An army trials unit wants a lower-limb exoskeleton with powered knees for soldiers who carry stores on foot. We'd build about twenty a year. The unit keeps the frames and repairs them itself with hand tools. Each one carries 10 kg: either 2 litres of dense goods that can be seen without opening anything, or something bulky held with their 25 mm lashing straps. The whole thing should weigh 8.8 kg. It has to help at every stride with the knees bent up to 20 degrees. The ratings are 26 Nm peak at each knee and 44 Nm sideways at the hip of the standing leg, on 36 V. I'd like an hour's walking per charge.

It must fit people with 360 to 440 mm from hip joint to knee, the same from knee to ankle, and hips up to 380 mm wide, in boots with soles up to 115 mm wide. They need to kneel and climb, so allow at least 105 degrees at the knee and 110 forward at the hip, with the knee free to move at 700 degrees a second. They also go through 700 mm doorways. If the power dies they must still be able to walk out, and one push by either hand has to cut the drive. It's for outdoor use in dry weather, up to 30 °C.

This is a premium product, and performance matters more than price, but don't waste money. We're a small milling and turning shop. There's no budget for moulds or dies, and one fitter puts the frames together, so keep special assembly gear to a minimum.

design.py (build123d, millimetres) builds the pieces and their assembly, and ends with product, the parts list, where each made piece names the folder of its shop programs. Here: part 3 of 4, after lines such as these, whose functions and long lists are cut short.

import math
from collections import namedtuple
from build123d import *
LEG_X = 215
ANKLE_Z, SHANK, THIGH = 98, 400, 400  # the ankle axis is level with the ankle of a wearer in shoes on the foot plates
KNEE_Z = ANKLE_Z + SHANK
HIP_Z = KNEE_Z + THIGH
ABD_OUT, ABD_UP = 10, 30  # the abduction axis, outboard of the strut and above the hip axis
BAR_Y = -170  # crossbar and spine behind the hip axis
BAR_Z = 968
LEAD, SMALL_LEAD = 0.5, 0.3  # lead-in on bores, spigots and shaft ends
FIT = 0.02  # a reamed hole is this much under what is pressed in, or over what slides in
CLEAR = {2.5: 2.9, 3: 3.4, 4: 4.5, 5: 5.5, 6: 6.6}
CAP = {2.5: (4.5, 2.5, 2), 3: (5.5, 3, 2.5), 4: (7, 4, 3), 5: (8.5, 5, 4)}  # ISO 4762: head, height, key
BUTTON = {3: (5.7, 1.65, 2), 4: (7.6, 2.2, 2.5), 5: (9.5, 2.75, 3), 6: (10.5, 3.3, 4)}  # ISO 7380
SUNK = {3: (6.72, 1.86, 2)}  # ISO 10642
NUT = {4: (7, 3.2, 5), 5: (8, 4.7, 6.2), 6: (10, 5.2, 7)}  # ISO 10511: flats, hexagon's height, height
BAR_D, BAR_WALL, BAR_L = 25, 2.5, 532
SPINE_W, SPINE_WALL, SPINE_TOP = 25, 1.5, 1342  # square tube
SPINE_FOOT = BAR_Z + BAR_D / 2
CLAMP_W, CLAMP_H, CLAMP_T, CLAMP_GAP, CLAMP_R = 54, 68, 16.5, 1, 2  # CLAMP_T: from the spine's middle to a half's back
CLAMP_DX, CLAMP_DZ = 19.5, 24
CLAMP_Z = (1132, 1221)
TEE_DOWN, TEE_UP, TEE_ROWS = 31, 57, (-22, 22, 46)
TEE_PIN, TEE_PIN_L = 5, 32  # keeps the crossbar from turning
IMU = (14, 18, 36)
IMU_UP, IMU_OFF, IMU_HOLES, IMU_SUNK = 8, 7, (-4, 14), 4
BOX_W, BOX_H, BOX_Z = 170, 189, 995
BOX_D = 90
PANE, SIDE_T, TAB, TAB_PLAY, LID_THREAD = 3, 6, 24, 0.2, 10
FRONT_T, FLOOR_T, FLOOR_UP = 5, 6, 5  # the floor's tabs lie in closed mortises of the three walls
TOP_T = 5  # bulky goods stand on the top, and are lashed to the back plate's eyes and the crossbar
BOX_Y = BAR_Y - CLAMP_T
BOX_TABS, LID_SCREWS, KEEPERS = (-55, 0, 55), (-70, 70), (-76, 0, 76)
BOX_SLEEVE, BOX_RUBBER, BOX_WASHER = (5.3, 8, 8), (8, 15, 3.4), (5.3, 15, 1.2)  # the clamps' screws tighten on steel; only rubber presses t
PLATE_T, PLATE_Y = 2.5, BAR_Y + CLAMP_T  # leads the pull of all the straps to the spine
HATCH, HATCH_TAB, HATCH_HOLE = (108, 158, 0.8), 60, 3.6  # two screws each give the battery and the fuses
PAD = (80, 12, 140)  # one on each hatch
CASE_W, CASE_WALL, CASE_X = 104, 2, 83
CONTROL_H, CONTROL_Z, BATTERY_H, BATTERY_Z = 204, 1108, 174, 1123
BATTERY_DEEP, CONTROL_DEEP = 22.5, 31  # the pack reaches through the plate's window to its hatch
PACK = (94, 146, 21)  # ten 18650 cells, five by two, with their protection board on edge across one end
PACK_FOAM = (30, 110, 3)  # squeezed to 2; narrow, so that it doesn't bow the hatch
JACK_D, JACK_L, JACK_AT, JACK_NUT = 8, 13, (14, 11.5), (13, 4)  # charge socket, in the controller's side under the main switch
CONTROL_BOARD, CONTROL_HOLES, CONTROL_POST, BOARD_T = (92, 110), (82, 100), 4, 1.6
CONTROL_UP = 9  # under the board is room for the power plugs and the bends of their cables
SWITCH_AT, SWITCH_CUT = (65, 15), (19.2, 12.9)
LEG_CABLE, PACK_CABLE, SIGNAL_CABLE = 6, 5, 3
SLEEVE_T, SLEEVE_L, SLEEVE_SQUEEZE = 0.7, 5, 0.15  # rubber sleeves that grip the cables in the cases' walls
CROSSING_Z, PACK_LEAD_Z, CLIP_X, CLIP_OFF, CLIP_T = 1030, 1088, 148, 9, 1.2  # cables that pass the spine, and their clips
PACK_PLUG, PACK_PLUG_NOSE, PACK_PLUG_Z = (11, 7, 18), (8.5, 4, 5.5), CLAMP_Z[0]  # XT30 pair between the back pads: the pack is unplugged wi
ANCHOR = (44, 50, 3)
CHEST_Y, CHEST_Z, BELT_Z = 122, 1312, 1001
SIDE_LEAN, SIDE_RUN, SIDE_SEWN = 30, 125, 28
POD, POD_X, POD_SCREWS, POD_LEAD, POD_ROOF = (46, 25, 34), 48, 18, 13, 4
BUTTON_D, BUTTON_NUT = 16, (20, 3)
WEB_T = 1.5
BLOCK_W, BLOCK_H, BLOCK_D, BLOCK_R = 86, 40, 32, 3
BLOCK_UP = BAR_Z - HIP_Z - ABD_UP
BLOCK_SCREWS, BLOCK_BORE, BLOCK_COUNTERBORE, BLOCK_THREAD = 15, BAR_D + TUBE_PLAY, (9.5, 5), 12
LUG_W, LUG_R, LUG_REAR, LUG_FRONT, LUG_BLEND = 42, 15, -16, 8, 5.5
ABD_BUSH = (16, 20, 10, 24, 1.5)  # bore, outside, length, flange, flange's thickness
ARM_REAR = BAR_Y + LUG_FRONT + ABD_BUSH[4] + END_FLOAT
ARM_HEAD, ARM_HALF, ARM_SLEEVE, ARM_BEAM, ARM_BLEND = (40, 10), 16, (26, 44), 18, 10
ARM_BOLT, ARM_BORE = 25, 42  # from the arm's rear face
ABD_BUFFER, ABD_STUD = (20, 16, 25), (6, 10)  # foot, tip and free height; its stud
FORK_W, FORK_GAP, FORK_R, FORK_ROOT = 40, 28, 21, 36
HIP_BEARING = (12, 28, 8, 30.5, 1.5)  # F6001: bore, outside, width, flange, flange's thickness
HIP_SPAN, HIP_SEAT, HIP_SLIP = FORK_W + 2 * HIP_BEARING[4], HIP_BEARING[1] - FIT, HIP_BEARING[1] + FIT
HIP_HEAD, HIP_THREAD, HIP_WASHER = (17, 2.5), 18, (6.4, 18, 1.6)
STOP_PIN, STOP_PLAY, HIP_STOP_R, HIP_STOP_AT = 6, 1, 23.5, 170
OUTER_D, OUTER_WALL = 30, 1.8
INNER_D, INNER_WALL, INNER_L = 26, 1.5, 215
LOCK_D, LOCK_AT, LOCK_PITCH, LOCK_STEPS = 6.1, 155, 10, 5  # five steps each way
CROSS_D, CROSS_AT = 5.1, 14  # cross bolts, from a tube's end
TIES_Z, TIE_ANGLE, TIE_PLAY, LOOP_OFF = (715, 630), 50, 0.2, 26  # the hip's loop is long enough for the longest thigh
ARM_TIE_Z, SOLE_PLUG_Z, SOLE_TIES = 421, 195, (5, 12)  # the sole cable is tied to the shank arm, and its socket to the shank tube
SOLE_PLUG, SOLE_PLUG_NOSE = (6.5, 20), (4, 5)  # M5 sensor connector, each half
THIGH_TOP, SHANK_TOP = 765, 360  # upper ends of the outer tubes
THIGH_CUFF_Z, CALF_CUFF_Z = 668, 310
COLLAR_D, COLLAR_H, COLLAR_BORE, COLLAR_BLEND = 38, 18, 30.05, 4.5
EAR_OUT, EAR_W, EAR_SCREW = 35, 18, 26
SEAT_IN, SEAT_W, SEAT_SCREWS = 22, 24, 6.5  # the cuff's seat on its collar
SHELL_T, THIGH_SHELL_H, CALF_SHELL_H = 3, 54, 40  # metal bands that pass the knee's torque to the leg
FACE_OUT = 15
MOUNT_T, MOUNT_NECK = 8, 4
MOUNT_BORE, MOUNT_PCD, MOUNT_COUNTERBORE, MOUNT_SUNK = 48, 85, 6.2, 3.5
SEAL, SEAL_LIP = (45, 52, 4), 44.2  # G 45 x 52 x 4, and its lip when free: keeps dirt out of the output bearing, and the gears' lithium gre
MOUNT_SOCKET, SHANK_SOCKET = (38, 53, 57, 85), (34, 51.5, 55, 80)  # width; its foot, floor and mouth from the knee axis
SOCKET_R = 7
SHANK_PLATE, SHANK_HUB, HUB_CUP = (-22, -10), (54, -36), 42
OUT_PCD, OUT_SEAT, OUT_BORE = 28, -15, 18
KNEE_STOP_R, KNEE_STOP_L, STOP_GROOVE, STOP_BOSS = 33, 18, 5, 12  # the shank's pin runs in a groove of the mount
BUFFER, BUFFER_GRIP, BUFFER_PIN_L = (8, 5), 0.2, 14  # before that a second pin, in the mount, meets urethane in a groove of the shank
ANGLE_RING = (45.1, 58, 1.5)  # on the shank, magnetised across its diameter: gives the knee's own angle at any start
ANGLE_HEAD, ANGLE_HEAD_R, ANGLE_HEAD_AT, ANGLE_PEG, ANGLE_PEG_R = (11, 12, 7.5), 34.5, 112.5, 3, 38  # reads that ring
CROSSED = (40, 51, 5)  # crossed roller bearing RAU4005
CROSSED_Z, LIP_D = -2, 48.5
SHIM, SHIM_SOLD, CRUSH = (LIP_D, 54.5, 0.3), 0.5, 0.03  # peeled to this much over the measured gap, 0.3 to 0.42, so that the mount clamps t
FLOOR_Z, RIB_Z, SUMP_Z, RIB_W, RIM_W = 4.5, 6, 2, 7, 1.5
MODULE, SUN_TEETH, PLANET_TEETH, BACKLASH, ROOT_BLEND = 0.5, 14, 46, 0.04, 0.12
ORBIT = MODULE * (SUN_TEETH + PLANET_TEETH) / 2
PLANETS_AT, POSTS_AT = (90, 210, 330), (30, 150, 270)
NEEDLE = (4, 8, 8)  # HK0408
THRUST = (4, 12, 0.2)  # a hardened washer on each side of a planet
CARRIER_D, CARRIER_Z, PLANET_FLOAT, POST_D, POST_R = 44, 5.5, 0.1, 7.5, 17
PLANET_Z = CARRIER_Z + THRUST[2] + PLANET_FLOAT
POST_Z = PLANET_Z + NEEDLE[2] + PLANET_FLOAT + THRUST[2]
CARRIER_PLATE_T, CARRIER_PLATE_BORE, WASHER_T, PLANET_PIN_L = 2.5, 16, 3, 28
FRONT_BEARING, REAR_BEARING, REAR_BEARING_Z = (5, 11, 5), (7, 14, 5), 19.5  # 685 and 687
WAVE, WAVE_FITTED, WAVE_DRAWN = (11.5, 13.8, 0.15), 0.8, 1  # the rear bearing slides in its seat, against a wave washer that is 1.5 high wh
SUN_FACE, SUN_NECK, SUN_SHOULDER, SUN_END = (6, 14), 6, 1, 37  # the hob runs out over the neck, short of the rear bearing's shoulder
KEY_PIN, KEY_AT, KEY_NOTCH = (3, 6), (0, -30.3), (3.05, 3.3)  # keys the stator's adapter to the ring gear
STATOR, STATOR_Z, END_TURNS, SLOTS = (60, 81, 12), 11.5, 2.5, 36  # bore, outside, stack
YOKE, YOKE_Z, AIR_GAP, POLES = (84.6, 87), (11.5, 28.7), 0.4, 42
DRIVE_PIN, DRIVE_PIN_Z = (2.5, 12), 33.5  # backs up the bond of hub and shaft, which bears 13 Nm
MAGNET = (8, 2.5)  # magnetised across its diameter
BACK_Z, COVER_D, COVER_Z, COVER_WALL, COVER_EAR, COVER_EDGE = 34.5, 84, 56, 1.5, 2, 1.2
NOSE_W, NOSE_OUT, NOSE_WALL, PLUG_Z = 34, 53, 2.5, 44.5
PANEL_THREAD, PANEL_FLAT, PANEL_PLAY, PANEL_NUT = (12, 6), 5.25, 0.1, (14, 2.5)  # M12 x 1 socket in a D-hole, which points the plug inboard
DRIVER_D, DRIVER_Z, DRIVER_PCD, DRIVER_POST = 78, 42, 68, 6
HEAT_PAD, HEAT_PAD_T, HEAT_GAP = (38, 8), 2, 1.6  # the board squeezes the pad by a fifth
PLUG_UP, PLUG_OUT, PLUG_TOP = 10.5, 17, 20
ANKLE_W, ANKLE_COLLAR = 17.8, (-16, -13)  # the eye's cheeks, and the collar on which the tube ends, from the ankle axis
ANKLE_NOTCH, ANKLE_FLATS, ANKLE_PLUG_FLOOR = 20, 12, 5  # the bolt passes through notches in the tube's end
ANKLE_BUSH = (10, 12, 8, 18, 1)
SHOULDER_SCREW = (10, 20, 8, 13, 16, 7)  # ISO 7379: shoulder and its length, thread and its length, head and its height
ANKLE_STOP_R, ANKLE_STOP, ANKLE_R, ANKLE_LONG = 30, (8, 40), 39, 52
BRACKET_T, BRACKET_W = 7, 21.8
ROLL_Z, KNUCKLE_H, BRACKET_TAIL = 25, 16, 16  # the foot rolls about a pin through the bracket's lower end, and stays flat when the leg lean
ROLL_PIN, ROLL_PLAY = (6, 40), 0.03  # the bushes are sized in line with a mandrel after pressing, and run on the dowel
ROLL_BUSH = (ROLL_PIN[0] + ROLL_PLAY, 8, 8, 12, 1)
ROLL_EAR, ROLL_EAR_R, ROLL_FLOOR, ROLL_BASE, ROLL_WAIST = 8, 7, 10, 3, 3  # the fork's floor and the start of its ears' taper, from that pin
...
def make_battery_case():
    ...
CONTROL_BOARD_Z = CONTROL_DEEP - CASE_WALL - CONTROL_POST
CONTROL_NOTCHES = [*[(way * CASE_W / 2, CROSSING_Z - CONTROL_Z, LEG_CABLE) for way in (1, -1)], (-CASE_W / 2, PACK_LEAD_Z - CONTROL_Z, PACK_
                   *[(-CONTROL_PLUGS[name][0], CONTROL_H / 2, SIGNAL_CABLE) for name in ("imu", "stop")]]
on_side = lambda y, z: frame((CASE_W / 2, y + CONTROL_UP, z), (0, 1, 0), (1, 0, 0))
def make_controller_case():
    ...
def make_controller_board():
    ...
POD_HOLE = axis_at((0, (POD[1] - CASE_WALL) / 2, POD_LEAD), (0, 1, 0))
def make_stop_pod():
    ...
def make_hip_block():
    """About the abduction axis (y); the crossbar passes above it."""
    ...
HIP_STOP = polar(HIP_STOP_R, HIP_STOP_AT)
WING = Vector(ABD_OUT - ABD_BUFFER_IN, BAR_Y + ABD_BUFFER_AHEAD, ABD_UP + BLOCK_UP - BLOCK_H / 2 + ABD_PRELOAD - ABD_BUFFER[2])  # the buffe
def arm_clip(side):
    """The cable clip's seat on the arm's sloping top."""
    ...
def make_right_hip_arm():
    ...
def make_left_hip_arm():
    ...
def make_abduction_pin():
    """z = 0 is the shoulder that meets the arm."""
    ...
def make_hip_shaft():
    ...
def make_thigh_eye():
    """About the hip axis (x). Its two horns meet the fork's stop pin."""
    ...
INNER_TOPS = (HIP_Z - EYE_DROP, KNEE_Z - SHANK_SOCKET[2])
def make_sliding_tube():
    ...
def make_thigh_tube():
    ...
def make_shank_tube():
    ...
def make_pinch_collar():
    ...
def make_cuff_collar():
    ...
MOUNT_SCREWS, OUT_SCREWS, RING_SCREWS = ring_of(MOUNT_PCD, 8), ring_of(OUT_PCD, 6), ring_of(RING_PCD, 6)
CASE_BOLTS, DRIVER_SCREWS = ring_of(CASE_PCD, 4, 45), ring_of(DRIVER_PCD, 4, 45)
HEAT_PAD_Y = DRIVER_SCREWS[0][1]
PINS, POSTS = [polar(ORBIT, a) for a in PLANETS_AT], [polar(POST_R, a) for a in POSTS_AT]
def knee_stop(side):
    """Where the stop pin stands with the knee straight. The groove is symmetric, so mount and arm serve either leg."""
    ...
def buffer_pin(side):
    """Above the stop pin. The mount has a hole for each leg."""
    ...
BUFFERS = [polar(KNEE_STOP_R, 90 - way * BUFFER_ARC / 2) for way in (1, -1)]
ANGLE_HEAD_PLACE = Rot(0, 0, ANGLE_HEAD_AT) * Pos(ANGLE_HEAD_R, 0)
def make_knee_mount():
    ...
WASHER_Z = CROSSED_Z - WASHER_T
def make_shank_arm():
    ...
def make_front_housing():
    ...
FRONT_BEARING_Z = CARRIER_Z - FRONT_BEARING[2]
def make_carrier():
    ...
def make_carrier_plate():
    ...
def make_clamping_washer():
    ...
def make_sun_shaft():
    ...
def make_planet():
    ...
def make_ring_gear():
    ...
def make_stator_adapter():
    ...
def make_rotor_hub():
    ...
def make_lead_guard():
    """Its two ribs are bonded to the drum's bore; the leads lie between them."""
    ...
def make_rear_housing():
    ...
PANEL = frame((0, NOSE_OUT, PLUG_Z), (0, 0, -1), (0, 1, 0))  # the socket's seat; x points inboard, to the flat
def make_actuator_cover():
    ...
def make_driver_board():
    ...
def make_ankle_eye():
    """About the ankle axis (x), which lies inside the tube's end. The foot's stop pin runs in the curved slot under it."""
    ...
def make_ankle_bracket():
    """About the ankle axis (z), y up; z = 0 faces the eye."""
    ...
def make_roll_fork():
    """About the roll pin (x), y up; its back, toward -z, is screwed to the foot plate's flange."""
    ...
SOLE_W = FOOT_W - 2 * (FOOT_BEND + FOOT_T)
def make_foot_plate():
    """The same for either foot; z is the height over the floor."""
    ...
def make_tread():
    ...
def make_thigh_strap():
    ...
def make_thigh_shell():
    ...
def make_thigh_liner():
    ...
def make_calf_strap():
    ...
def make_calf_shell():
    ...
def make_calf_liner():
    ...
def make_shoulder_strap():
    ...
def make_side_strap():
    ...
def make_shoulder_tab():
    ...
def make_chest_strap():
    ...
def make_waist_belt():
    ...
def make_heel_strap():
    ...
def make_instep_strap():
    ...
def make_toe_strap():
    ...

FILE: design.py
# ---------------------------------------------------------------- bought parts
def screw(outline, d, length, key, top):
    with BuildPart() as bolt:
        revolve(turned([(0, -length), (0.8 * d, -length), (d, 0.1 * d - length), *outline, (0, top)]), Axis.Z)
        with BuildSketch(Plane.XY.offset(top)):
            RegularPolygon(key / 2, 6, major_radius=False)
        extrude(amount=-0.4 * d, mode=Mode.SUBTRACT)
    return bolt.part


def make_cap_screw(d, length):
    head, high, key = CAP[d]
    return screw([(d, 0), (head, 0), (head, 0.9 * high), (head - 0.2 * high, high)], d, length, key, high)

def make_button_screw(d, length):
    head, high, key = BUTTON[d]
    return screw([(d, 0), (head, 0), (head, 0.15 * high), (0.8 * head, 0.65 * high), (0.52 * head, high)], d, length, key, high)


def make_sunk_screw(d, length):
    head, high, key = SUNK[d]
    return screw([(d, -high), (head, 0)], d, length, key, 0)


def make_shoulder_screw():
    shoulder, length, thread, thread_l, head, high = SHOULDER_SCREW
    return screw([(thread, -length), (shoulder - 0.03, -length), (shoulder - 0.03, 0), (head, 0), (head, high - LEAD), (head - 2 * LEAD, high)], thread, length + thread_l, 5, high)


def make_lock_nut(d):
    flats, hexagon, high = NUT[d]
    with BuildPart() as nut:
        with BuildSketch():
            RegularPolygon(flats / 2, 6, major_radius=False)
        extrude(amount=hexagon)
        Cylinder(0.46 * flats, high, align=BASE)
        Cylinder(d / 2, high, align=BASE, mode=Mode.SUBTRACT)
    return nut.part


def make_ring(bore, outside, high):
    with BuildPart() as ring:
        with BuildSketch():
            Circle(outside / 2)
            if bore:
                Circle(bore / 2, mode=Mode.SUBTRACT)
        extrude(amount=high)
    return ring.part


def make_revolved(points):
    with BuildPart() as part:
        revolve(turned(points), Axis.Z)
    return part.part


def make_dowel(d, length):
    return make_revolved([(0, 0), (0.8 * d, 0), (d, 0.1 * d), (d, length - 0.1 * d), (0.8 * d, length), (0, length)])


def make_bar_plug():
    ribs = BAR_D - 2 * BAR_WALL + 2 * FIT
    return make_revolved([(0, 2), (BAR_D, 2), (BAR_D, 0), (ribs, 0), (ribs, -5), (0, -5)])


def make_sleeve(cable, wall=SLEEVE_T):
    outside = cable + 2 * wall
    return make_revolved([(cable, -SLEEVE_L / 2), (outside, -SLEEVE_L / 2), (outside, SLEEVE_L / 2), (cable, SLEEVE_L / 2)])


def make_charge_socket():
    """The panel's face is z = 0."""
    return make_revolved([(0, -JACK_L), (6.5, -JACK_L), (6.5, -8), (JACK_D, -8), (JACK_D, 0), (10, 0), (10, 2), (5.7, 2), (5.7, -7), (2, -7), (2, 0), (0, 0)])


def make_panel_nut(d, flats, high):
    with BuildPart() as nut:
        with BuildSketch():
            RegularPolygon(flats / 2, 6, major_radius=False)
            Circle(d / 2, mode=Mode.SUBTRACT)
        extrude(amount=high)
    return nut.part


def make_abduction_buffer():
    """Free; it stands on z = 0."""
    (foot, tip, high), (stud, long) = ABD_BUFFER, ABD_STUD
    return make_revolved([(0, -long), (0.8 * stud, -long), (stud, 0.1 * stud - long), (stud, 0), (foot, 0), (foot, 2), (tip, high - 1), (tip - 2, high), (0, high)])


def make_pack_connector(nose):
    """Half of the battery's pair, with its boot; they meet on z = 0."""
    with BuildPart() as half:
        add(make_block(*PACK_PLUG, 1))
        Box(*PACK_PLUG_NOSE, align=TOP if nose else BASE, mode=Mode.ADD if nose else Mode.SUBTRACT)
    return half.part


def make_sole_connector(nose):
    """Half of the sole sensor's pair; they meet on z = 0."""
    (body, long), (pilot, deep) = SOLE_PLUG, SOLE_PLUG_NOSE
    end = -deep if nose else deep
    return make_revolved([(0, end), (pilot, end), (pilot, 0), (body, 0), (body, long - 5), (SIGNAL_CABLE + 1, long), (0, long)])


def make_insert():
    return make_revolved([(3, 0), (4, 0), (4, -4), (3, -4)])


def make_bush(bore, outside, length, flange, thick):
    """Its flange lies on z = 0."""
    return make_revolved([(bore, -length), (outside - 0.6, -length), (outside, 0.3 - length), (outside, 0), (flange, 0), (flange, thick), (bore, thick)])


def raceway(race, middle, play=0):
    """The groove of an inner ring; with play, the row of balls that runs in it, as one rib of the outer ring."""
    return [(race + play, middle - 1), (race + play - 1, middle - 0.5), (race + play - 1, middle + 0.5), (race + play, middle + 1)]


def make_bearing(bore, outside, wide):
    """Inner ring and outer ring, the latter with its balls and shields."""
    race = bore + 0.32 * (outside - bore)
    shield = outside - 0.3 * (outside - bore)
    return (make_revolved([(bore, 0), (race, 0), *raceway(race, wide / 2), (race, wide), (bore, wide)]),
            make_revolved([(race + 0.1, 0.3), (shield, 0.3), (shield, 0), (outside, 0), (outside, wide), (shield, wide), (shield, wide - 0.3), (race + 0.1, wide - 0.3),
                           *raceway(race, wide / 2, 0.1)[::-1]]))


def make_crossed_bearing():
    """Inner ring and outer ring, the latter with its rollers. It has no shields."""
    bore, outside, wide = CROSSED
    race, lip = 44.5, 46.5
    return (make_ring(bore, race, wide),
            make_revolved([(lip, 0), (outside, 0), (outside, wide), (lip, wide), (lip, wide - 1), (race + 0.1, wide - 1), (race + 0.1, 1), (lip, 1)]))


def make_seal():
    """Its lip looks outward, toward z = 0."""
    shaft, outside, wide = SEAL
    return make_revolved([(outside, 0), (outside, wide), (shaft + 3, wide), (SEAL_LIP, 1.6), (SEAL_LIP, 1), (shaft + 1.5, 1), (outside - 3, 2.8), (outside - 2, 2.8), (outside - 2, 0)])


def make_wave_washer():
    """Three waves, standing on z = 0."""
    bore, outside, thick = WAVE
    with BuildPart() as wave:
        for k in range(7):
            rise = (WAVE_DRAWN - thick) * (1 - math.cos(k * math.pi / 3)) / 2
            with BuildSketch(Plane.XZ.rotated((0, 0, 20 * k))):
                with Locations((bore / 2, rise)):
                    Rectangle((outside - bore) / 2, thick, align=(Align.MIN, Align.MIN))
        one = loft(ruled=True, mode=Mode.PRIVATE)
        with PolarLocations(0, 3):
            add(one)
    return wave.part


def make_angle_head():
    """Its back lies on z = 0; the lead leaves through the peg."""
    with BuildPart() as head:
        with BuildSketch():
            RectangleRounded(*ANGLE_HEAD[:2], 3)
        extrude(amount=-ANGLE_HEAD[2])
        with Locations((ANGLE_PEG_R - ANGLE_HEAD_R, 0)):
            Cylinder(ANGLE_PEG / 2, SUMP_Z, align=BASE)
    return head.part


def make_sole_sensor():
    """A mat with a zone at each end; its tail runs to a potted lead toward +x."""
    with BuildPart() as sensor:
        with BuildSketch():
            RectangleRounded(*SOLE_SENSOR[:2], 12)
            Rectangle(SOLE_W / 2, SOLE_TAIL[0], align=(Align.MIN, Align.CENTER))
        extrude(amount=SOLE_SENSOR[2])
        with Locations((SOLE_W / 2, 0)):
            Box(SOLE_TAIL[1], SOLE_TAIL[0], SOLE_TAIL[2], align=(Align.MAX, Align.CENTER, Align.MIN))
    return sensor.part


def make_hip_bearing():
    """Inner ring and flanged outer ring; the flange lies on z = 0."""
    bore, outside, wide, flange, thick = HIP_BEARING
    low, race = thick - wide, 18
    return (make_revolved([(bore, low), (race, low), *raceway(race, low + wide / 2), (race, thick), (bore, thick)]),
            make_revolved([(race + 0.1, low + 0.3), (24, low + 0.3), (24, low), (outside, low), (outside, 0), (flange, 0), (flange, thick), (24, thick), (24, thick - 0.3), (race + 0.1, thick - 0.3),
                           *raceway(race, low + wide / 2, 0.1)[::-1]]))


TOOTH_W, COIL = 2.4, (33.2, 39.2, 5.4)  # a coil's inner and outer radius and its width


def make_stator_core():
    bore, outside, stack = STATOR
    with BuildPart() as core:
        with BuildSketch(Plane.XY.offset(STATOR_Z)):
            Circle(COIL[0] - 0.2)
            with PolarLocations((COIL[0] + COIL[1]) / 2, SLOTS):
                Rectangle(COIL[1] - COIL[0] + 1, TOOTH_W)
            with PolarLocations(outside / 2, SLOTS):
                Rectangle(outside - 2 * COIL[1] - 0.4, COIL[2])
            Circle(outside / 2, mode=Mode.INTERSECT)
            Circle(bore / 2, mode=Mode.SUBTRACT)
        extrude(amount=stack)
    return core.part


def make_stator_winding():
    with BuildPart() as winding:
        with BuildSketch(Plane((COIL[0], 0, STATOR_Z + STATOR[2] / 2), x_dir=(0, 0, 1), z_dir=(1, 0, 0))):
            SlotOverall(STATOR[2] + 2 * END_TURNS, COIL[2])
            Rectangle(STATOR[2], TOOTH_W, mode=Mode.SUBTRACT)
        coil = extrude(amount=COIL[1] - COIL[0], mode=Mode.PRIVATE)
        with PolarLocations(0.001, SLOTS):
            add(coil)
        with BuildSketch(Plane.XY.offset(STATOR_Z - END_TURNS + 0.5)):  # the links from coil to coil
            Circle(COIL[0] + 2)
            Circle(COIL[0] + 0.5, mode=Mode.SUBTRACT)
        extrude(amount=1)
    return winding.part


def make_magnet_ring():
    with BuildPart() as ring:
        with BuildSketch(Plane.XY.offset(YOKE_Z[0])):
            Circle(YOKE[1] / 2)
            Circle(YOKE[0] / 2, mode=Mode.SUBTRACT)
        extrude(amount=YOKE_Z[1] - YOKE_Z[0])
        with BuildSketch(Plane.XY.offset(STATOR_Z)):
            with PolarLocations(STATOR[1] / 2 + AIR_GAP, POLES):
                Rectangle(1.6, 5, align=(Align.MIN, Align.CENTER))
        extrude(amount=STATOR[2])
    return ring.part


def make_block(x, y, z, corner=0):
    with BuildPart() as block:
        with BuildSketch():
            RectangleRounded(x, y, corner) if corner else Rectangle(x, y)
        extrude(amount=z)
    return block.part


def make_knee_socket():
    d, long = PANEL_THREAD
    with BuildPart() as panel_socket:
        revolve(turned([(0, -long), (d, -long), (d, 0), (15, 0), (15, 2.5), (8.5, 2.5), (8.5, -4), (0, -4)]), Axis.Z)
        with Locations((PANEL_FLAT, 0)):
            Box(d, d, long, align=(Align.MIN, Align.CENTER, Align.MAX), mode=Mode.SUBTRACT)
    return panel_socket.part


def make_knee_plug():
    with BuildPart() as plug:
        revolve(turned([(0, -3.5), (8.5, -3.5), (8.5, 2.5), (14, 2.5), (14, 15), (11, 17), (6, 17), (4.5, PLUG_TOP), (0, PLUG_TOP)]), Axis.Z)
        with Locations(axis_at((0, 0, PLUG_UP), (1, 0, 0))):
            Cone(5.5, 4.2, PLUG_OUT, align=BASE)
    return plug.part


def make_imu():
    """Its back lies on z = 0."""
    with BuildPart() as imu:
        with BuildSketch():
            with Locations((0, IMU_UP)):
                RectangleRounded(IMU[1], IMU[2], 2)
        extrude(amount=IMU[0])
        fillet(imu.edges().group_by(Axis.Z)[-1], 1)
        with Locations([(0, y, IMU[0]) for y in IMU_HOLES]):
            CounterBoreHole(CLEAR[3] / 2, 3, IMU_SUNK)
    return imu.part


def make_buckle(sizes, webbing):
    length, wide, thick = sizes
    with BuildPart() as buckle:
        with BuildSketch(Plane.XZ):
            RectangleRounded(length, wide, 2)
            with Locations([(0, way * wide / 2) for way in (1, -1)]):
                Ellipse(length / 5, wide / 10, mode=Mode.SUBTRACT)
        extrude(amount=thick / 2, both=True)
        with Locations([(way * (length / 2 - BUCKLE_TUCK), 0, 0) for way in (1, -1)]):
            Box(2 * (BUCKLE_BAR + webbing.thick + 0.5), thick, webbing.wide + 1, mode=Mode.SUBTRACT)
            Cylinder(BUCKLE_BAR, webbing.wide + 1)
    return buckle.part


def make_rocker_switch():
    with BuildPart() as switch:
        Box(19, 12.7, 11, align=TOP)
        Box(7.8, 4.8, 17, align=TOP)
        Box(21, 15, 2, align=BASE)
        with BuildSketch(Plane.XZ):
            Polygon((-8, 2), (8, 2), (8, 5), (0, 3), (-8, 3), align=None)
        extrude(amount=5, both=True)
    return switch.part


def make_stop_button():
    """A 16 mm mushroom button; the panel's face is z = 0."""
    return make_revolved([(0, -24), (15, -24), (15, -9), (BUTTON_D, -9), (BUTTON_D, 0), (20, 0), (20, 3), (13, 3), (13, 9), (28, 9), (28, 14), (20, 18), (0, 18)])


def make_cable_clip():
    """A P-clip: its screw on the origin, the cable along y."""
    with BuildPart() as clip:
        with BuildSketch(Plane.XZ):
            with Locations((CLIP_OFF, LEG_CABLE / 2 + SLEEVE_T)):
                Circle(LEG_CABLE / 2 + SLEEVE_T)
            with Locations((-5, 0)):
                Rectangle(CLIP_OFF + 5, CLIP_T, align=(Align.MIN, Align.MIN))
            with Locations((CLIP_OFF, LEG_CABLE / 2 + SLEEVE_T)):
                Circle(LEG_CABLE / 2 + 0.1, mode=Mode.SUBTRACT)
        extrude(amount=5, both=True)
        Cylinder(CLEAR[4] / 2, 4, mode=Mode.SUBTRACT)
    return clip.part


def tied_at(cable, wide=OUTER_D, play=TIE_PLAY):
    return (wide + cable) / 2 + play


def make_cable_tie(cable, wide=OUTER_D, corner=OUTER_D / 2, play=TIE_PLAY):
    """Round a tube, or a square with rounded corners, and the cable on its +x side."""
    flat, away = wide / 2 - corner, tied_at(cable, wide, play)

    def loop(more):
        big, small = corner + more, cable / 2 + play + more
        angle = math.degrees(math.acos((big - small) / math.hypot(flat, away - flat)) - math.atan2(flat, away - flat))
        with BuildSketch() as outline:
            RectangleRounded(wide + 2 * more, wide + 2 * more, big) if flat else Circle(big)
            with Locations((away, 0)):
                Circle(small)
            Polygon(Vector(flat, -flat) + polar(big, -angle), Vector(away, 0) + polar(small, -angle), Vector(away, 0) + polar(small, angle), Vector(flat, flat) + polar(big, angle), align=None)
        return outline.sketch
    with BuildPart() as tie:
        extrude(loop(1), 2, both=True)
        with Locations(Pos(flat, flat) * Rot(0, 0, 75) * Pos(corner + 2.5, 0)):
            Box(4, 5, 6)
        extrude(loop(0), 3, both=True, mode=Mode.SUBTRACT)
    return tie.part


# ---------------------------------------------------------------- places
SIDES = (1, -1)
NAME = {1: "right", -1: "left"}
X, Y, Z = Vector(1, 0, 0), Vector(0, 1, 0), Vector(0, 0, 1)
FLIP = Rot(180, 0, 0)
rearward = lambda x, y, z: frame((x, y, z), X, -Y)
forward = lambda x, y, z: frame((x, y, z), -X, Y)
outward = lambda side, x, z: frame((side * x, 0, z), side * Y, side * X)
strut_at = lambda side, z: Pos(side * LEG_X, 0, z) * Rot(0, 0, 90 - 90 * side)
collar_at = lambda side, z: Pos(side * LEG_X, 0, z) * Rot(0, 90 - 90 * side, 0)
cuff_at = lambda side, z: frame((side * (LEG_X - SEAT_IN + WEB_T), 0, z), side * Y, Z)
abduction = lambda side: Pos(side * (LEG_X + ABD_OUT), BAR_Y, HIP_Z + ABD_UP)
hip = lambda side: outward(side, LEG_X, HIP_Z)
knee = lambda side: outward(side, LEG_X + FACE_OUT, KNEE_Z)
ankle = lambda side: outward(side, LEG_X - SHOULDER_SCREW[1] / 2, ANKLE_Z)
roll = lambda side: outward(side, ROLL_X, ROLL_Z)
foot = lambda side: Pos(side * FOOT_X, 0, 0)
sole_sensor_at = lambda side: foot(side) * Pos(0, SOLE_LEAD[0], TREAD_T + FOOT_T) * Rot(0, 0, 90 - 90 * side)
planets = [Pos(*polar(ORBIT, a), PLANET_Z) * Rot(0, 0, (1 + SUN_TEETH / PLANET_TEETH) * a + 180 / PLANET_TEETH) for a in PLANETS_AT]
knee_socket = lambda side: knee(side) * PANEL
tie_at = lambda side, z: collar_at(side, z) * Rot(0, 0, TIE_ANGLE)
sole_plug_at = lambda side: Pos((tie_at(side, SOLE_PLUG_Z) * Pos(tied_at(SOLE_PLUG[0], play=0), 0)).position)
pack_plug_at = Pos(0, PLATE_Y + PACK_PLUG[1] / 2, PACK_PLUG_Z)
controller, battery = rearward(CASE_X, PLATE_Y, CONTROL_Z), rearward(-CASE_X, PLATE_Y, BATTERY_Z)
control_board = controller * Pos(0, CONTROL_UP, CONTROL_BOARD_Z) * Rot(0, 180, 0)
imu_at = frame((CLAMP_W / 2, BAR_Y + IMU_OFF, CLAMP_Z[1]), Y, X)
pod_at = forward(POD_X, CHEST_Y + WEB_T, CHEST_Z)
chest_at = lambda side: Pos(side * POD_X, CHEST_Y, CHEST_Z) * Rot(0, 90 + 90 * side, 0)
belt_at = Pos(0, PLATE_Y + PLATE_T, BELT_Z)
PLATE_FRONT, CUFFS_Z = PLATE_Y + PLATE_T, (THIGH_CUFF_Z, CALF_CUFF_Z)
PINCH_Z = (THIGH_TOP - COLLAR_H / 2, SHANK_TOP - COLLAR_H / 2)


def buckle_on(band):
    """The middle of the buckle round whose bar the band's forward end is folded."""
    length = (BUCKLE_50 if band.wide > 25 else BUCKLE_25)[0]
    return on_band(band, developed(band.ahead[:-4], band.thick)) * Pos(length / 2 - BUCKLE_TUCK, -BUCKLE_BAR)


def binding_at(side, way, screw_at, lean):
    up = Vector(0, math.sin(math.radians(lean)), math.cos(math.radians(lean)))
    return foot(side) * frame((way * (FOOT_W / 2 + WEB_T), *screw_at), up, up.cross(-way * X))


def legs(places):
    """The copies of the right leg, then those of the left."""
    return [place for side in SIDES for place in (lambda found: found if isinstance(found, list) else [found])(places(side))]


def in_knees(z, points=((0, 0),), turn=Location()):
    return legs(lambda side: [knee(side) * Pos(x, y, z) * turn for x, y in points])


def bolt_at(side, z, across):
    return axis_at((side * LEG_X, -across / 2, z), -Y)


def nut_at(side, z, across):
    return axis_at((side * LEG_X, across / 2, z), Y)


CROSS_BOLTS = [(INNER_TOPS[0] - CROSS_AT, INNER_D), (KNEE_Z + MOUNT_SOCKET[2] + CROSS_AT, MOUNT_SOCKET[0]), (INNER_TOPS[1] - CROSS_AT, SHANK_SOCKET[0]), (ANKLE_Z + ANKLE_FLATS + CROSS_AT, OUTER_D)]
BINDING_SCREWS = [(way, point) for point in (HEEL_SCREW, INSTEP_SCREW, TOE_SCREW) for way in (1, -1)]
on_foot = lambda side, out, facing: [foot(side) * axis_at((way * (FOOT_W / 2 + out), *point), facing * way * X) for way, point in BINDING_SCREWS]
arm_clip_at = lambda side: Pos(side * LEG_X, 0, HIP_Z) * arm_clip(side) * Rot(0, 0, 90 + 90 * side)
plate_clips = [frame((x, PLATE_Y, z), -Z, -Y) for x, z in CLIP_HOLES]
WASHER_4, WASHER_5 = (4.3, 9, 0.8), (5.3, 10, 1)

if __name__ == "__main__":
    def copies(piece, places):
        return [place * piece for place in places]

    crossed_inner, crossed_outer = make_crossed_bearing()
    front_inner, front_outer = make_bearing(*FRONT_BEARING)
    rear_inner, rear_outer = make_bearing(*REAR_BEARING)
    hip_inner, hip_outer = make_hip_bearing()
    hip_bearings = legs(lambda s: [hip(s) * turn * Pos(0, 0, FORK_W / 2) for turn in (Location(), FLIP)])

    assembly = Compound(children=[
        Pos(0, BAR_Y, BAR_Z) * make_crossbar(),  # Crossbar-1
        *copies(make_bar_plug(), [axis_at((s * BAR_L / 2, BAR_Y, BAR_Z), s * X) for s in SIDES]),  # Bar plug
        Pos(0, BAR_Y, SPINE_FOOT) * make_spine(),  # Spine-1
        Pos(0, BAR_Y, SPINE_TOP) * make_spine_cap(),  # Spine cap-1
        forward(0, BAR_Y, BAR_Z) * make_tee_saddle(),  # Tee saddle-1
        rearward(0, BAR_Y, BAR_Z) * make_tee_cap(),  # Tee cap-1
        rearward(0, BAR_Y + TEE_PIN_L / 2, BAR_Z) * make_dowel(TEE_PIN, TEE_PIN_L),  # Tee dowel-1
        *copies(make_clamp_saddle(), [forward(0, BAR_Y, z) for z in CLAMP_Z]),  # Clamp saddle
        *copies(make_clamp_cap(), [rearward(0, BAR_Y, z) for z in CLAMP_Z]),  # Clamp cap
        *copies(make_button_screw(5, 25), [rearward(way * CLAMP_DX, BOX_Y, BAR_Z + row) for row in TEE_ROWS[:2] for way in (1, -1)]),  # Tee screw
        *copies(make_button_screw(5, 25), [rearward(x, BOX_Y, z) for x, z in PLATE_SCREWS + LOWER_CLAMP_SCREWS]),  # Clamp screw
        imu_at * make_imu(),  # Inertial unit-1
        *copies(make_cap_screw(3, 16), [imu_at * Pos(0, y, IMU[0] - IMU_SUNK) for y in IMU_HOLES]),  # Sensor screw

        rearward(0, BOX_Y, BOX_Z + BOX_H / 2) * make_box_front(),  # Box front-1
        frame((BOX_W / 2, BOX_Y, BOX_Z + BOX_H / 2), -Y, -X) * make_box_right_side(),  # Box right side-1
        frame((SIDE_T - BOX_W / 2, BOX_Y, BOX_Z + BOX_H / 2), -Y, -X) * make_box_left_side(),  # Box left side-1
        Pos(0, BOX_Y - END_MIDDLE, BOX_Z + BOX_H - TOP_T) * make_box_end(),  # Box end-1
        Pos(0, BOX_Y - END_MIDDLE, BOX_Z + FLOOR_UP) * make_box_floor(),  # Box floor-1
        rearward(0, BOX_Y - SIDE_D, LID_Z) * make_box_lid(),  # Box lid-1
        *copies(make_lid_keeper(), [frame((BOX_W / 2, BOX_Y - BOX_D, LID_Z + z), -Y, X) for z in KEEPERS]),  # Lid keeper
        *copies(make_button_screw(3, 10), [rearward((SIDE_T - BOX_W) / 2, BOX_Y - BOX_D, LID_Z + z) for z in LID_SCREWS]),  # Lid screw
        *copies(make_ring(*BOX_SLEEVE), [rearward(x, BOX_Y, z) for x, z in BOX_SCREWS]),  # Box sleeve
        *copies(make_ring(*BOX_RUBBER), [rearward(x, BOX_Y - FRONT_T, z) for x, z in BOX_SCREWS]),  # Box rubber
        *copies(make_ring(*BOX_WASHER), [rearward(x, BOX_Y - BOX_SLEEVE[2], z) for x, z in BOX_SCREWS]),  # Box washer
        *copies(make_button_screw(5, 35), [rearward(x, BOX_Y - BOX_SLEEVE[2] - BOX_WASHER[2], z) for x, z in BOX_SCREWS]),  # Box screw

        rearward(0, PLATE_FRONT, 0) * make_back_plate(),  # Back plate-1
        *copies(make_button_screw(5, 10), [forward(x, PLATE_FRONT, z) for x, z in PLATE_SCREWS]),  # Plate screw
        *copies(make_hatch(), [forward(s * CASE_X, PLATE_FRONT, BATTERY_Z) for s in SIDES]),  # Hatch
        *copies(make_button_screw(3, 8), [forward(x, PLATE_FRONT + HATCH[2], z) for x, z in HATCH_HOLES]),  # Hatch screw
        *copies(make_back_pad(), [forward(s * CASE_X, PLATE_FRONT + HATCH[2], BATTERY_Z) for s in SIDES]),  # Back pad
        rearward(0, PLATE_FRONT + PAD[1], 0) * make_yoke_pad(),  # Yoke pad-1
        forward(0, PLATE_FRONT + BELT_T, BELT_Z) * make_lumbar_pad(),  # Lumbar pad-1
        belt_at * make_waist_belt(),  # Waist belt-1
        belt_at * buckle_on(BELT) * make_buckle(BUCKLE_50, BELT),  # Belt buckle-1
        *copies(make_ring(*WASHER_5), [forward(x, PLATE_FRONT + BELT_T, z) for x, z in BELT_SCREWS]),  # Belt washer
        *copies(make_button_screw(5, 12), [forward(x, PLATE_FRONT + BELT_T + WASHER_5[2], z) for x, z in BELT_SCREWS]),  # Belt screw
        *copies(make_shoulder_strap(), [shoulder_frame(s) for s in SIDES]),  # Shoulder strap
        *copies(make_strap_anchor(), [shoulder_frame(s) * Rot(90, 0, 0) for s in SIDES]),  # Strap anchor
        *copies(make_button_screw(4, 20), [forward(x, PLATE_FRONT, z) for x, z in ANCHOR_HOLES]),  # Anchor screw
        *copies(make_side_strap(), [side_frame(s) for s in SIDES]),  # Side strap
        *copies(make_buckle(BUCKLE_25, SIDE_STRAP), [side_frame(s) * buckle_on(SIDE_STRAP) for s in SIDES]),  # Side buckle
        *copies(make_shoulder_tab(), [side_frame(s) * Pos(SIDE_ROOT - SIDE_RUN - SIDE_LAP, SIDE_SPAN) * FLIP for s in SIDES]),  # Shoulder tab
        *copies(make_ring(*WASHER_4), [forward(x, PLATE_FRONT + WEB_T, z) for x, z in SIDE_HOLES]),  # Harness washer
        *copies(make_button_screw(4, 12), [forward(x, PLATE_FRONT + WEB_T + WASHER_4[2], z) for x, z in SIDE_HOLES] + [forward(x, PLATE_FRONT, z) for x, z in CLIP_HOLES]),  # Harness screw
        *copies(make_lock_nut(4), [rearward(x, PLATE_Y - out, z) for holes, out in ((ANCHOR_HOLES, SHOULDER_T + ANCHOR[2]), (SIDE_HOLES, 0), (CLIP_HOLES, CLIP_T)) for x, z in holes]),  # Harness nut
        *copies(make_chest_strap(), [chest_at(s) for s in SIDES]),  # Chest strap
        chest_at(1) * buckle_on(CHEST_STRAP) * make_buckle(BUCKLE_25, CHEST_STRAP),  # Chest buckle-1

        battery * make_battery_case(),  # Battery case-1
        battery * Pos(0, 0, -PLATE_T) * make_block(*PACK, 4),  # Battery-1
        pack_plug_at * make_pack_connector(True),  # Battery plug-1
        pack_plug_at * FLIP * make_pack_connector(False),  # Battery socket-1
        battery * Pos(0, 0, BATTERY_DEEP - CASE_WALL - PACK_FOAM[2]) * make_block(*PACK_FOAM, 4),  # Battery foam-1
        controller * on_side(*JACK_AT) * make_charge_socket(),  # Charge socket-1
        controller * on_side(*JACK_AT) * Pos(0, 0, -CASE_WALL - JACK_NUT[1]) * make_panel_nut(JACK_D, *JACK_NUT),  # Socket nut-1
        *copies(make_sleeve(LEG_CABLE), [controller * notch_at(*notch) for notch in CONTROL_NOTCHES[:2]]),  # Leg cable sleeve
        *copies(make_sleeve(PACK_CABLE), [controller * notch_at(*CONTROL_NOTCHES[2]), battery * notch_at(*BATTERY_NOTCH)]),  # Battery lead sleeve
        *copies(make_sleeve(SIGNAL_CABLE), [controller * notch_at(*notch) for notch in CONTROL_NOTCHES[3:]] + [pod_at * POD_HOLE]),  # Signal cable sleeve
        controller * make_controller_case(),  # Controller case-1
        control_board * make_controller_board(),  # Controller board-1
        *copies(make_button_screw(3, 6), [control_board * Pos(x, y, BOARD_T) for x, y in grid(*CONTROL_HOLES)]),  # Controller screw
        controller * on_side(*SWITCH_AT) * make_rocker_switch(),  # Main switch-1
        *copies(make_sunk_screw(3, 8), [forward(x, PLATE_FRONT, z) for x, z in CASE_HOLES]),  # Case screw
        *copies(make_insert(), [forward(x, PLATE_Y, z) for x, z in CASE_HOLES] + [control_board * Pos(x, y) for x, y in grid(*CONTROL_HOLES)]
                + [pod_at * Pos(way * POD_SCREWS, 0) * FLIP for way in (1, -1)] + [forward(x, PLATE_Y, z) for x, z in HATCH_HOLES]),  # Insert
        pod_at * make_stop_pod(),  # Stop pod-1
        pod_at * Pos(0, 0, POD[2]) * make_stop_button(),  # Stop button-1
        pod_at * Pos(0, 0, POD[2] - POD_ROOF - BUTTON_NUT[1]) * make_ring(BUTTON_D, *BUTTON_NUT),  # Button nut-1
        *copies(make_button_screw(3, 6), [pod_at * Pos(way * POD_SCREWS, 0, -WEB_T) * FLIP for way in (1, -1)]),  # Pod screw
        *copies(make_cable_clip(), plate_clips + [arm_clip_at(s) for s in SIDES]),  # Cable clip
        *copies(make_button_screw(4, 8), [arm_clip_at(s) * Pos(0, 0, CLIP_T) for s in SIDES]),  # Clip screw
        *copies(make_cable_tie(LEG_CABLE), legs(lambda s: [tie_at(s, z) for z in TIES_Z])),  # Cable tie
        *copies(make_cable_tie(SOLE_PLUG[0], play=0), legs(lambda s: [tie_at(s, SOLE_PLUG_Z + up) for up in SOLE_TIES])),  # Shank tie
        *copies(make_cable_tie(SIGNAL_CABLE, SHANK_SOCKET[0], SOCKET_R), legs(lambda s: collar_at(s, ARM_TIE_Z))),  # Knee tie

        *copies(make_hip_block(), legs(abduction)),  # Hip block
        *copies(make_cap_screw(5, 35), legs(lambda s: [abduction(s) * Pos(way * BLOCK_SCREWS, 0, BLOCK_UP + BLOCK_H / 2 - BLOCK_COUNTERBORE[1]) for way in (1, -1)])),  # Block screw
        *copies(make_bush(*ABD_BUSH), legs(lambda s: [abduction(s) * forward(0, LUG_FRONT, 0), abduction(s) * rearward(0, LUG_REAR, 0)])),  # Abduction bush
        *copies(make_abduction_pin(), legs(lambda s: abduction(s) * forward(0, ARM_REAR - BAR_Y, 0))),  # Abduction pin
        Pos(LEG_X, 0, HIP_Z) * make_right_hip_arm(),  # Right hip arm-1
        Pos(-LEG_X, 0, HIP_Z) * make_left_hip_arm(),  # Left hip arm-1

        *copies(make_abduction_buffer(), legs(lambda s: Pos(s * (LEG_X + WING.X), WING.Y, HIP_Z + WING.Z))),  # Abduction buffer
        *copies(make_button_screw(5, 35), legs(lambda s: [abduction(s) * axis_at((-s * ARM_SLEEVE[0] / 2, ARM_REAR - BAR_Y + ARM_BOLT, 0), -s * X), bolt_at(s, *CROSS_BOLTS[0])])),  # Hip cross bolt
        *copies(make_lock_nut(5), legs(lambda s: [abduction(s) * axis_at((s * ARM_SLEEVE[0] / 2, ARM_REAR - BAR_Y + ARM_BOLT, 0), s * X)] + [nut_at(s, *bolt) for bolt in CROSS_BOLTS])),  # Cross nut
        *copies(make_dowel(STOP_PIN, FORK_W), legs(lambda s: hip(s) * Pos(s * HIP_STOP[0], HIP_STOP[1], -FORK_W / 2))),  # Hip stop pin
        *copies(hip_outer, hip_bearings),  # Hip bearing outer ring
        *copies(hip_inner, hip_bearings),  # Hip bearing inner ring
        *copies(make_hip_shaft(), legs(lambda s: hip(s) * Pos(0, 0, -HIP_SPAN / 2))),  # Hip shaft
        *copies(make_ring(*HIP_WASHER), legs(lambda s: hip(s) * Pos(0, 0, HIP_SPAN / 2))),  # Hip washer
        *copies(make_button_screw(6, 12), legs(lambda s: hip(s) * Pos(0, 0, HIP_SPAN / 2 + HIP_WASHER[2]))),  # Hip screw
        *copies(make_thigh_eye(), legs(lambda s: Pos(s * LEG_X, 0, HIP_Z))),  # Thigh eye

        *copies(make_sliding_tube(), legs(lambda s: [strut_at(s, z) for z in INNER_TOPS])),  # Sliding tube
        *copies(make_thigh_tube(), legs(lambda s: strut_at(s, THIGH_TOP))),  # Thigh tube
        *copies(make_shank_tube(), legs(lambda s: strut_at(s, SHANK_TOP))),  # Shank tube
        *copies(make_button_screw(6, 40), legs(lambda s: [bolt_at(s, z - LOCK_AT, OUTER_D) for z in INNER_TOPS])),  # Lock bolt
        *copies(make_lock_nut(6), legs(lambda s: [nut_at(s, z - LOCK_AT, OUTER_D) for z in INNER_TOPS])),  # Lock nut
        *copies(make_button_screw(5, 45), legs(lambda s: [bolt_at(s, *bolt) for bolt in CROSS_BOLTS[1:3]])),  # Socket bolt
        *copies(make_button_screw(5, 40), legs(lambda s: bolt_at(s, *CROSS_BOLTS[3]))),  # Ankle cross bolt
        *copies(make_pinch_collar(), legs(lambda s: [collar_at(s, z) for z in PINCH_Z])),  # Pinch collar
        *copies(make_cuff_collar(), legs(lambda s: [collar_at(s, z) for z in CUFFS_Z])),  # Cuff collar
        *copies(make_button_screw(5, 16), legs(lambda s: [collar_at(s, z) * rearward(EAR_SCREW, -EAR_W / 2, 0) for pair in zip(PINCH_Z, CUFFS_Z) for z in pair])),  # Pinch screw
        *copies(make_thigh_strap(), legs(lambda s: cuff_at(s, THIGH_CUFF_Z))),  # Thigh strap
        *copies(make_thigh_shell(), legs(lambda s: cuff_at(s, THIGH_CUFF_Z) * Pos(0, WEB_T))),  # Thigh shell
        *copies(make_thigh_liner(), legs(lambda s: cuff_at(s, THIGH_CUFF_Z) * Pos(0, WEB_T + SHELL_T))),  # Thigh liner
        *copies(make_calf_strap(), legs(lambda s: cuff_at(s, CALF_CUFF_Z))),  # Calf strap
        *copies(make_calf_shell(), legs(lambda s: cuff_at(s, CALF_CUFF_Z) * Pos(0, WEB_T))),  # Calf shell
        *copies(make_calf_liner(), legs(lambda s: cuff_at(s, CALF_CUFF_Z) * Pos(0, WEB_T + SHELL_T))),  # Calf liner
        *copies(make_buckle(BUCKLE_50, THIGH_STRAP), legs(lambda s: [cuff_at(s, z) * buckle_on(strap) for z, strap in zip(CUFFS_Z, (THIGH_STRAP, CALF_STRAP))])),  # Cuff buckle
        *copies(make_button_screw(4, 10), legs(lambda s: [cuff_at(s, z) * forward(way * SEAT_SCREWS, WEB_T + SHELL_T, 0) for z in CUFFS_Z for way in (1, -1)])),  # Cuff screw

        *copies(make_knee_mount(), in_knees(0)),  # Knee mount
        *copies(make_cap_screw(3, 10), in_knees(MOUNT_SUNK - MOUNT_T, MOUNT_SCREWS, FLIP)),  # Mount screw
        *copies(make_dowel(STOP_PIN, KNEE_STOP_L), legs(lambda s: knee(s) * Pos(*knee_stop(s), STOP_GROOVE - MOUNT_T - LEAD) * FLIP)),  # Knee stop pin
        *copies(make_dowel(STOP_PIN, BUFFER_PIN_L), legs(lambda s: knee(s) * Pos(*buffer_pin(s), -LEAD) * FLIP)),  # Buffer pin
        *copies(make_ring(0, *BUFFER), in_knees(SHANK_PLATE[1] - BUFFER[1], BUFFERS)),  # Knee buffer
        *copies(make_seal(), in_knees(-MOUNT_T)),  # Output seal
        *copies(make_ring(*SHIM), in_knees(CROSSED_Z - SHIM[2])),  # Bearing shim
        *copies(make_angle_head(), in_knees(0, turn=ANGLE_HEAD_PLACE)),  # Angle head
        *copies(make_ring(*ANGLE_RING), in_knees(SHANK_PLATE[1])),  # Angle ring
        *copies(make_shank_arm(), in_knees(0)),  # Shank arm
        *copies(make_cap_screw(4, 20), in_knees(OUT_SEAT, OUT_SCREWS, FLIP)),  # Output screw
        *copies(make_front_housing(), in_knees(0)),  # Front housing
        *copies(crossed_outer, in_knees(CROSSED_Z)),  # Output bearing outer ring
        *copies(crossed_inner, in_knees(CROSSED_Z)),  # Output bearing inner ring
        *copies(make_carrier(), in_knees(0)),  # Carrier
        *copies(make_clamping_washer(), in_knees(WASHER_Z)),  # Clamping washer
        *copies(make_sunk_screw(3, 8), in_knees(WASHER_Z, POSTS, FLIP)),  # Washer screw
        *copies(make_dowel(NEEDLE[0], PLANET_PIN_L), in_knees(POST_Z + CARRIER_PLATE_T - PLANET_PIN_L, PINS)),  # Planet pin
        *copies(make_planet(), legs(lambda s: [knee(s) * place for place in planets])),  # Planet
        *copies(make_ring(NEEDLE[0] + 0.04, *NEEDLE[1:]), legs(lambda s: [knee(s) * place for place in planets])),  # Needle bearing
        *copies(make_ring(THRUST[0] + 0.1, *THRUST[1:]), legs(lambda s: [knee(s) * Pos(x, y, z) for z in (CARRIER_Z, POST_Z - THRUST[2]) for x, y in PINS])),  # Thrust washer
        *copies(make_carrier_plate(), in_knees(POST_Z)),  # Carrier plate
        *copies(make_sunk_screw(3, 8), in_knees(POST_Z + CARRIER_PLATE_T, POSTS)),  # Carrier screw
        *copies(make_sun_shaft(), in_knees(0)),  # Sun shaft
        *copies(front_outer, in_knees(FRONT_BEARING_Z)),  # Front bearing outer ring
        *copies(front_inner, in_knees(FRONT_BEARING_Z)),  # Front bearing inner ring
        *copies(rear_outer, in_knees(REAR_BEARING_Z)),  # Rear bearing outer ring
        *copies(rear_inner, in_knees(REAR_BEARING_Z)),  # Rear bearing inner ring
        *copies(make_wave_washer(), in_knees(REAR_BEARING_Z + REAR_BEARING[2])),  # Wave washer
        *copies(make_ring_gear(), in_knees(0)),  # Ring gear
        *copies(make_dowel(*KEY_PIN), in_knees(FLOOR_Z, [KEY_AT])),  # Key pin
        *copies(make_sunk_screw(3, 8), in_knees(0, RING_SCREWS, FLIP)),  # Ring screw
        *copies(make_stator_adapter(), in_knees(0)),  # Stator adapter
        *copies(make_stator_core(), in_knees(0)),  # Stator core
        *copies(make_stator_winding(), in_knees(0)),  # Stator winding
        *copies(make_lead_guard(), in_knees(0)),  # Lead guard
        *copies(make_magnet_ring(), in_knees(0)),  # Rotor magnet ring
        *copies(make_rotor_hub(), in_knees(0)),  # Rotor hub
        *copies(make_dowel(*DRIVE_PIN), in_knees(0, turn=axis_at((-DRIVE_PIN[1] / 2, 0, DRIVE_PIN_Z), X))),  # Drive pin
        *copies(make_ring(0, *MAGNET), in_knees(SUN_END)),  # Encoder magnet
        *copies(make_rear_housing(), in_knees(0)),  # Rear housing
        *copies(make_block(*HEAT_PAD, HEAT_PAD_T, 2), in_knees(DRIVER_Z - HEAT_GAP, [(0, HEAT_PAD_Y)])),  # Thermal pad
        *copies(make_driver_board(), in_knees(DRIVER_Z)),  # Driver board
        *copies(make_cap_screw(2.5, 6), in_knees(DRIVER_Z + BOARD_T, DRIVER_SCREWS)),  # Driver screw
        *copies(make_actuator_cover(), in_knees(0)),  # Actuator cover
        *copies(make_cap_screw(2.5, 10), in_knees(BACK_Z + COVER_EAR, CASE_BOLTS)),  # Cover screw
        *copies(make_knee_socket(), legs(knee_socket)),  # Knee socket
        *copies(make_panel_nut(PANEL_THREAD[0], *PANEL_NUT), legs(lambda s: knee_socket(s) * Pos(0, 0, -NOSE_WALL - PANEL_NUT[1]))),  # Knee socket nut
        *copies(make_knee_plug(), legs(knee_socket)),  # Knee plug

        *copies(make_ankle_eye(), legs(lambda s: Pos(s * LEG_X, 0, ANKLE_Z))),  # Ankle eye
        *copies(make_bush(*ANKLE_BUSH), legs(lambda s: [outward(s, LEG_X, ANKLE_Z) * turn * Pos(0, 0, ANKLE_W / 2) for turn in (Location(), FLIP)])),  # Ankle bush
        *copies(make_shoulder_screw(), legs(lambda s: ankle(s) * Pos(0, 0, SHOULDER_SCREW[1]))),  # Ankle bolt
        *copies(make_ankle_bracket(), legs(ankle)),  # Ankle bracket
        *copies(make_dowel(*ANKLE_STOP), legs(lambda s: ankle(s) * Pos(0, -ANKLE_STOP_R, BRACKET_BACK))),  # Ankle stop pin
        *copies(make_bush(*ROLL_BUSH), legs(lambda s: [axis_at((s * ROLL_X, way * BRACKET_W / 2, ROLL_Z), way * Y) for way in (1, -1)])),  # Roll bush
        *copies(make_roll_fork(), legs(roll)),  # Roll fork
        *copies(make_dowel(*ROLL_PIN), legs(lambda s: forward(s * ROLL_X, -ROLL_PIN[1] / 2, ROLL_Z))),  # Roll pivot
        *copies(make_button_screw(4, 8), legs(lambda s: [roll(s) * Pos(x, y, -ROLL_FLOOR - ROLL_BASE - FOOT_T) * FLIP for x, y in grid(*ROLL_SCREWS)])),  # Fork screw
        *copies(make_foot_plate(), legs(foot)),  # Foot plate
        *copies(make_tread(), legs(foot)),  # Tread
        *copies(make_sole_sensor(), legs(sole_sensor_at)),  # Sole sensor
        *copies(make_sleeve(SIGNAL_CABLE, (SOLE_HOLE - SIGNAL_CABLE) / 2 + SLEEVE_SQUEEZE), legs(lambda s: foot(s) * axis_at((s * (FOOT_W - FOOT_T) / 2, *SOLE_LEAD), X))),  # Sole lead sleeve
        *copies(make_sole_connector(False), legs(sole_plug_at)),  # Sole socket
        *copies(make_sole_connector(True), legs(lambda s: sole_plug_at(s) * FLIP)),  # Sole plug
        *copies(make_heel_strap(), legs(lambda s: foot(s) * Pos(0, HEEL - HEEL_OVER - WEB_T, HEEL_SCREW[1]))),  # Heel strap
        *copies(make_instep_strap(), legs(lambda s: [binding_at(s, way, INSTEP_SCREW, INSTEP_LEAN) for way in (1, -1)])),  # Instep strap
        *copies(make_toe_strap(), legs(lambda s: [binding_at(s, way, TOE_SCREW, 0) for way in (1, -1)])),  # Toe strap
        *copies(make_buckle(BUCKLE_25, TOE_STRAP), legs(lambda s: [binding_at(s, 1, INSTEP_SCREW, INSTEP_LEAN) * buckle_on(INSTEP_STRAP), binding_at(s, 1, TOE_SCREW, 0) * buckle_on(TOE_STRAP)])),  # Binding buckle
        *copies(make_button_screw(4, 10), legs(lambda s: on_foot(s, -FOOT_T, -1))),  # Binding screw
        *copies(make_ring(*WASHER_4), legs(lambda s: on_foot(s, WEB_T, 1))),  # Binding washer
        *copies(make_lock_nut(4), legs(lambda s: on_foot(s, WEB_T + WASHER_4[2], 1))),  # Binding nut
    ])

    # ------------------------------------------------------------ what each piece is
    LIGHT, BLACK, STEEL, WEBBING = "#b4b6b4 anodised", "#17171a anodised", "steel", "black fabric"
    MADE = {
        ("aluminium 6061-T6", BLACK): "Spine, Sliding tube, Thigh tube, Shank tube, Front housing, Thigh shell, Calf shell",
        ("aluminium 6061-T6", LIGHT): "Tee saddle, Tee cap, Clamp saddle, Clamp cap, Hip block, Pinch collar, Cuff collar",
        ("aluminium 6061-T6", "aluminium"): "Rear housing, Stator adapter",
        ("aluminium 6061-T6", "#66686a anodised"): "Actuator cover",
        ("aluminium 7075-T6", LIGHT): "Right hip arm, Left hip arm, Thigh eye, Knee mount, Shank arm, Ankle eye",
        ("aluminium 7075-T6", BLACK): "Crossbar, Ankle bracket, Roll fork, Back plate",
        ("aluminium 7075-T6", "aluminium"): "Carrier, Carrier plate, Clamping washer, Rotor hub",
        ("aluminium 5052-H32", BLACK): "Foot plate, Hatch",
        ("alloy steel 42CrMo4", "zinc steel"): "Abduction pin, Hip shaft",
        ("alloy steel 42CrMo4", STEEL): "Ring gear",
        ("case-hardening steel 16MnCr5", STEEL): "Sun shaft, Planet",
        ("acrylic", "clear"): "Box front, Box right side, Box left side, Box end, Box floor, Box lid, Lid keeper",
        ("ABS", "dark grey plastic"): "Strap anchor",
        ("PA12", "black plastic"): "Battery case, Controller case, Stop pod, Lead guard",
        ("PA12", "light grey plastic"): "Spine cap",
        ("fabric", WEBBING): "Waist belt, Side strap, Shoulder tab, Chest strap, Thigh strap, Calf strap, Heel strap, Instep strap, Toe strap, Shoulder strap",
        ("foam", "black foam"): "Back pad, Yoke pad, Lumbar pad, Thigh liner, Calf liner",
        ("rubber NR", "black rubber"): "Tread",
        ("FR4", "green plastic"): "Controller board, Driver board",
    }
    STANDARD = {
        "blackened steel": {
            "Tee screw": "ISO7380 M5x25", "Plate screw": "ISO7380 M5x10", "Belt washer": "ISO7089 M5", "Belt screw": "ISO7380 M5x12", "Anchor screw": "ISO7380 M4x20", "Harness screw": "ISO7380 M4x12",
            "Harness washer": "ISO7089 M4", "Harness nut": "ISO10511 M4", "Case screw": "ISO10642 M3x8", "Pod screw": "ISO7380 M3x6", "Clip screw": "ISO7380 M4x8",
            "Hip cross bolt": "ISO7380 M5x35", "Cross nut": "ISO7040 M5", "Lock bolt": "ISO7380 M6x40", "Lock nut": "ISO7040 M6", "Ankle cross bolt": "ISO7380 M5x40",
            "Cuff screw": "ISO7380 M4x10", "Output screw": "ISO4762 M4x20", "Fork screw": "ISO7380 M4x8", "Hatch screw": "ISO7380 M3x8",
            "Binding screw": "ISO7380 M4x10", "Binding washer": "ISO7089 M4", "Binding nut": "ISO10511 M4"},
        "stainless steel": {
            "Clamp screw": "ISO7380 M5x25", "Sensor screw": "ISO4762 M3x16", "Lid screw": "ISO7380 M3x10", "Box screw": "ISO7380 M5x35",
            "Controller screw": "ISO7380 M3x6", "Block screw": "ISO4762 M5x35", "Hip screw": "ISO7380 M6x12", "Socket bolt": "ISO7380 M5x45", "Pinch screw": "ISO7380 M5x16",
            "Mount screw": "ISO4762 M3x10", "Washer screw": "ISO10642 M3x8", "Carrier screw": "ISO10642 M3x8", "Ring screw": "ISO10642 M3x8",
            "Driver screw": "ISO4762 M2.5x6", "Cover screw": "ISO4762 M2.5x10", "Socket nut": "ISO4035 M8x1"},
        STEEL: {"Front bearing outer ring": "BEARING 685", "Front bearing inner ring": "BEARING 685", "Encoder magnet": "MAGNET 8x2.5"},
        "brass": {"Insert": "INSERT M3x4"},
        "black plastic": {"Main switch": "SWITCH rocker", "Charge socket": "JACK 5.5x2.1"},
    }
    STATOR_KIT = "frameless brushless outrunner motor stator 8112, 36 V, 1.9 Nm rated, 4.6 Nm peak, with thermistor"
    UNITS = {  # what it is sold as, material, finish, grams
        "Bar plug": ("ribbed tube plug 25", "HDPE", "light grey plastic", 2),
        "Inertial unit": ("cased inertial sensor unit, 5 V, serial", "ABS", "light grey plastic", 14),
        "Battery": ("lithium-ion battery pack 10S1P 18650, 36 V 3 Ah 30 A, with common-port protection board, thermistor, lead and pull tape", "PVC", "black plastic", 510),
        "Battery plug": ("keyed cable plug XT30, 30 A, sunk contacts, with boot", "PA6", "black plastic", 2),
        "Battery socket": ("keyed cable socket XT30, 30 A, with boot", "PA6", "black plastic", 2),
        "Stop button": ("latching emergency stop button 16 mm, one break contact, 3 A", "PC", "#a01818 plastic", 16),
        "Button nut": ("knurled ring nut M16 x 1", "PA6", "black plastic", 1),
        "Belt buckle": ("side-release belt buckle 50", "acetal (POM)", "black plastic", 20),
        "Cuff buckle": ("side-release buckle 50", "acetal (POM)", "black plastic", 18),
        "Chest buckle": ("side-release buckle 25", "acetal (POM)", "black plastic", 7),
        "Side buckle": ("side-release buckle 25", "acetal (POM)", "black plastic", 7),
        "Binding buckle": ("side-release buckle 25 with two ladder locks", "acetal (POM)", "black plastic", 7),
        "Cable clip": ("P-clip for cable 6", "PA6", "black plastic", 1),
        **{name: (f"rubber grommet sleeve for cable {d}", "rubber CR", "black rubber", 0.1)
           for name, d in (("Leg cable sleeve", LEG_CABLE), ("Battery lead sleeve", PACK_CABLE), ("Signal cable sleeve", SIGNAL_CABLE))},
        "Sole lead sleeve": ("slit rubber grommet for cable 3, hole 8", "rubber CR", "black rubber", 0.3),
        "Battery foam": ("self-adhesive foam pad 30 x 110 x 3", "foam", "black foam", 0.8),
        "Box sleeve": ("spacer tube 5.3 x 8 x 8", "stainless steel 304", "stainless steel", 1.8),
        "Box rubber": ("rubber washer 8 x 15 x 3.4", "rubber EPDM", "black rubber", 0.5),
        "Box washer": ("large washer ISO 7093 M5", "stainless steel 304", "stainless steel", 1.5),
        **{name: ("cable tie 4 x 150", "PA6", "black plastic", 1) for name in ("Cable tie", "Shank tie")},
        "Knee tie": ("cable tie 4 x 200", "PA6", "black plastic", 1),
        "Abduction buffer": ("conical polyurethane buffer 20 x 25, 95 Shore A, with stud M6 x 10", "TPU", "black rubber", 11),
        "Knee buffer": ("polyurethane buffer 8 x 5, 90 Shore A", "TPU", "black rubber", 0.3),
        "Output seal": ("sealing ring G 45 x 52 x 4", "rubber NBR", "black rubber", 3.5),
        "Bearing shim": (f"laminated peel shim 48.5 x 54.5, sold {SHIM_SOLD} thick in leaves of 0.025, drawn as peeled", "stainless steel 304", "stainless steel", 1.1),
        "Thrust washer": ("hardened thrust washer 4 x 12 x 0.2", "spring steel", STEEL, 0.2),
        "Wave washer": ("wave spring washer for bearing 14, 11.5 x 13.8 x 0.15, free height 1.5", "spring steel", STEEL, 0.05),
        "Angle ring": ("plastic-bonded ferrite ring magnet 45 x 58 x 1.5, magnetised across its diameter", "PA6", "black plastic", 5.5),
        "Angle head": ("potted off-axis magnetic angle sensor, absolute, 12 bit, 3.3 V, with lead and crimped contacts", "PA6", "black plastic", 2),
        "Sole sensor": ("self-adhesive force-sensing sole mat 40 x 156, heel and ball zones, with rubber wear skin and lead", "PET", "black plastic", 15),
        "Sole plug": ("keyed snap-in cable plug M5, 3 pins, IP67", "PA6", "black plastic", 1.5),
        "Sole socket": ("keyed snap-in cable socket M5, 3 pins, IP67", "PA6", "black plastic", 1.5),
        "Abduction bush": ("flanged bronze bush 16 x 20 x 10", "sintered bronze", "bronze", 11),
        "Ankle bush": ("flanged bronze bush 10 x 12 x 8", "sintered bronze", "bronze", 3),
        "Roll bush": (f"flanged bronze bush 6 x 8 x 8, bore sized to {ROLL_BUSH[0]:g} after pressing", "sintered bronze", "bronze", 1.8),
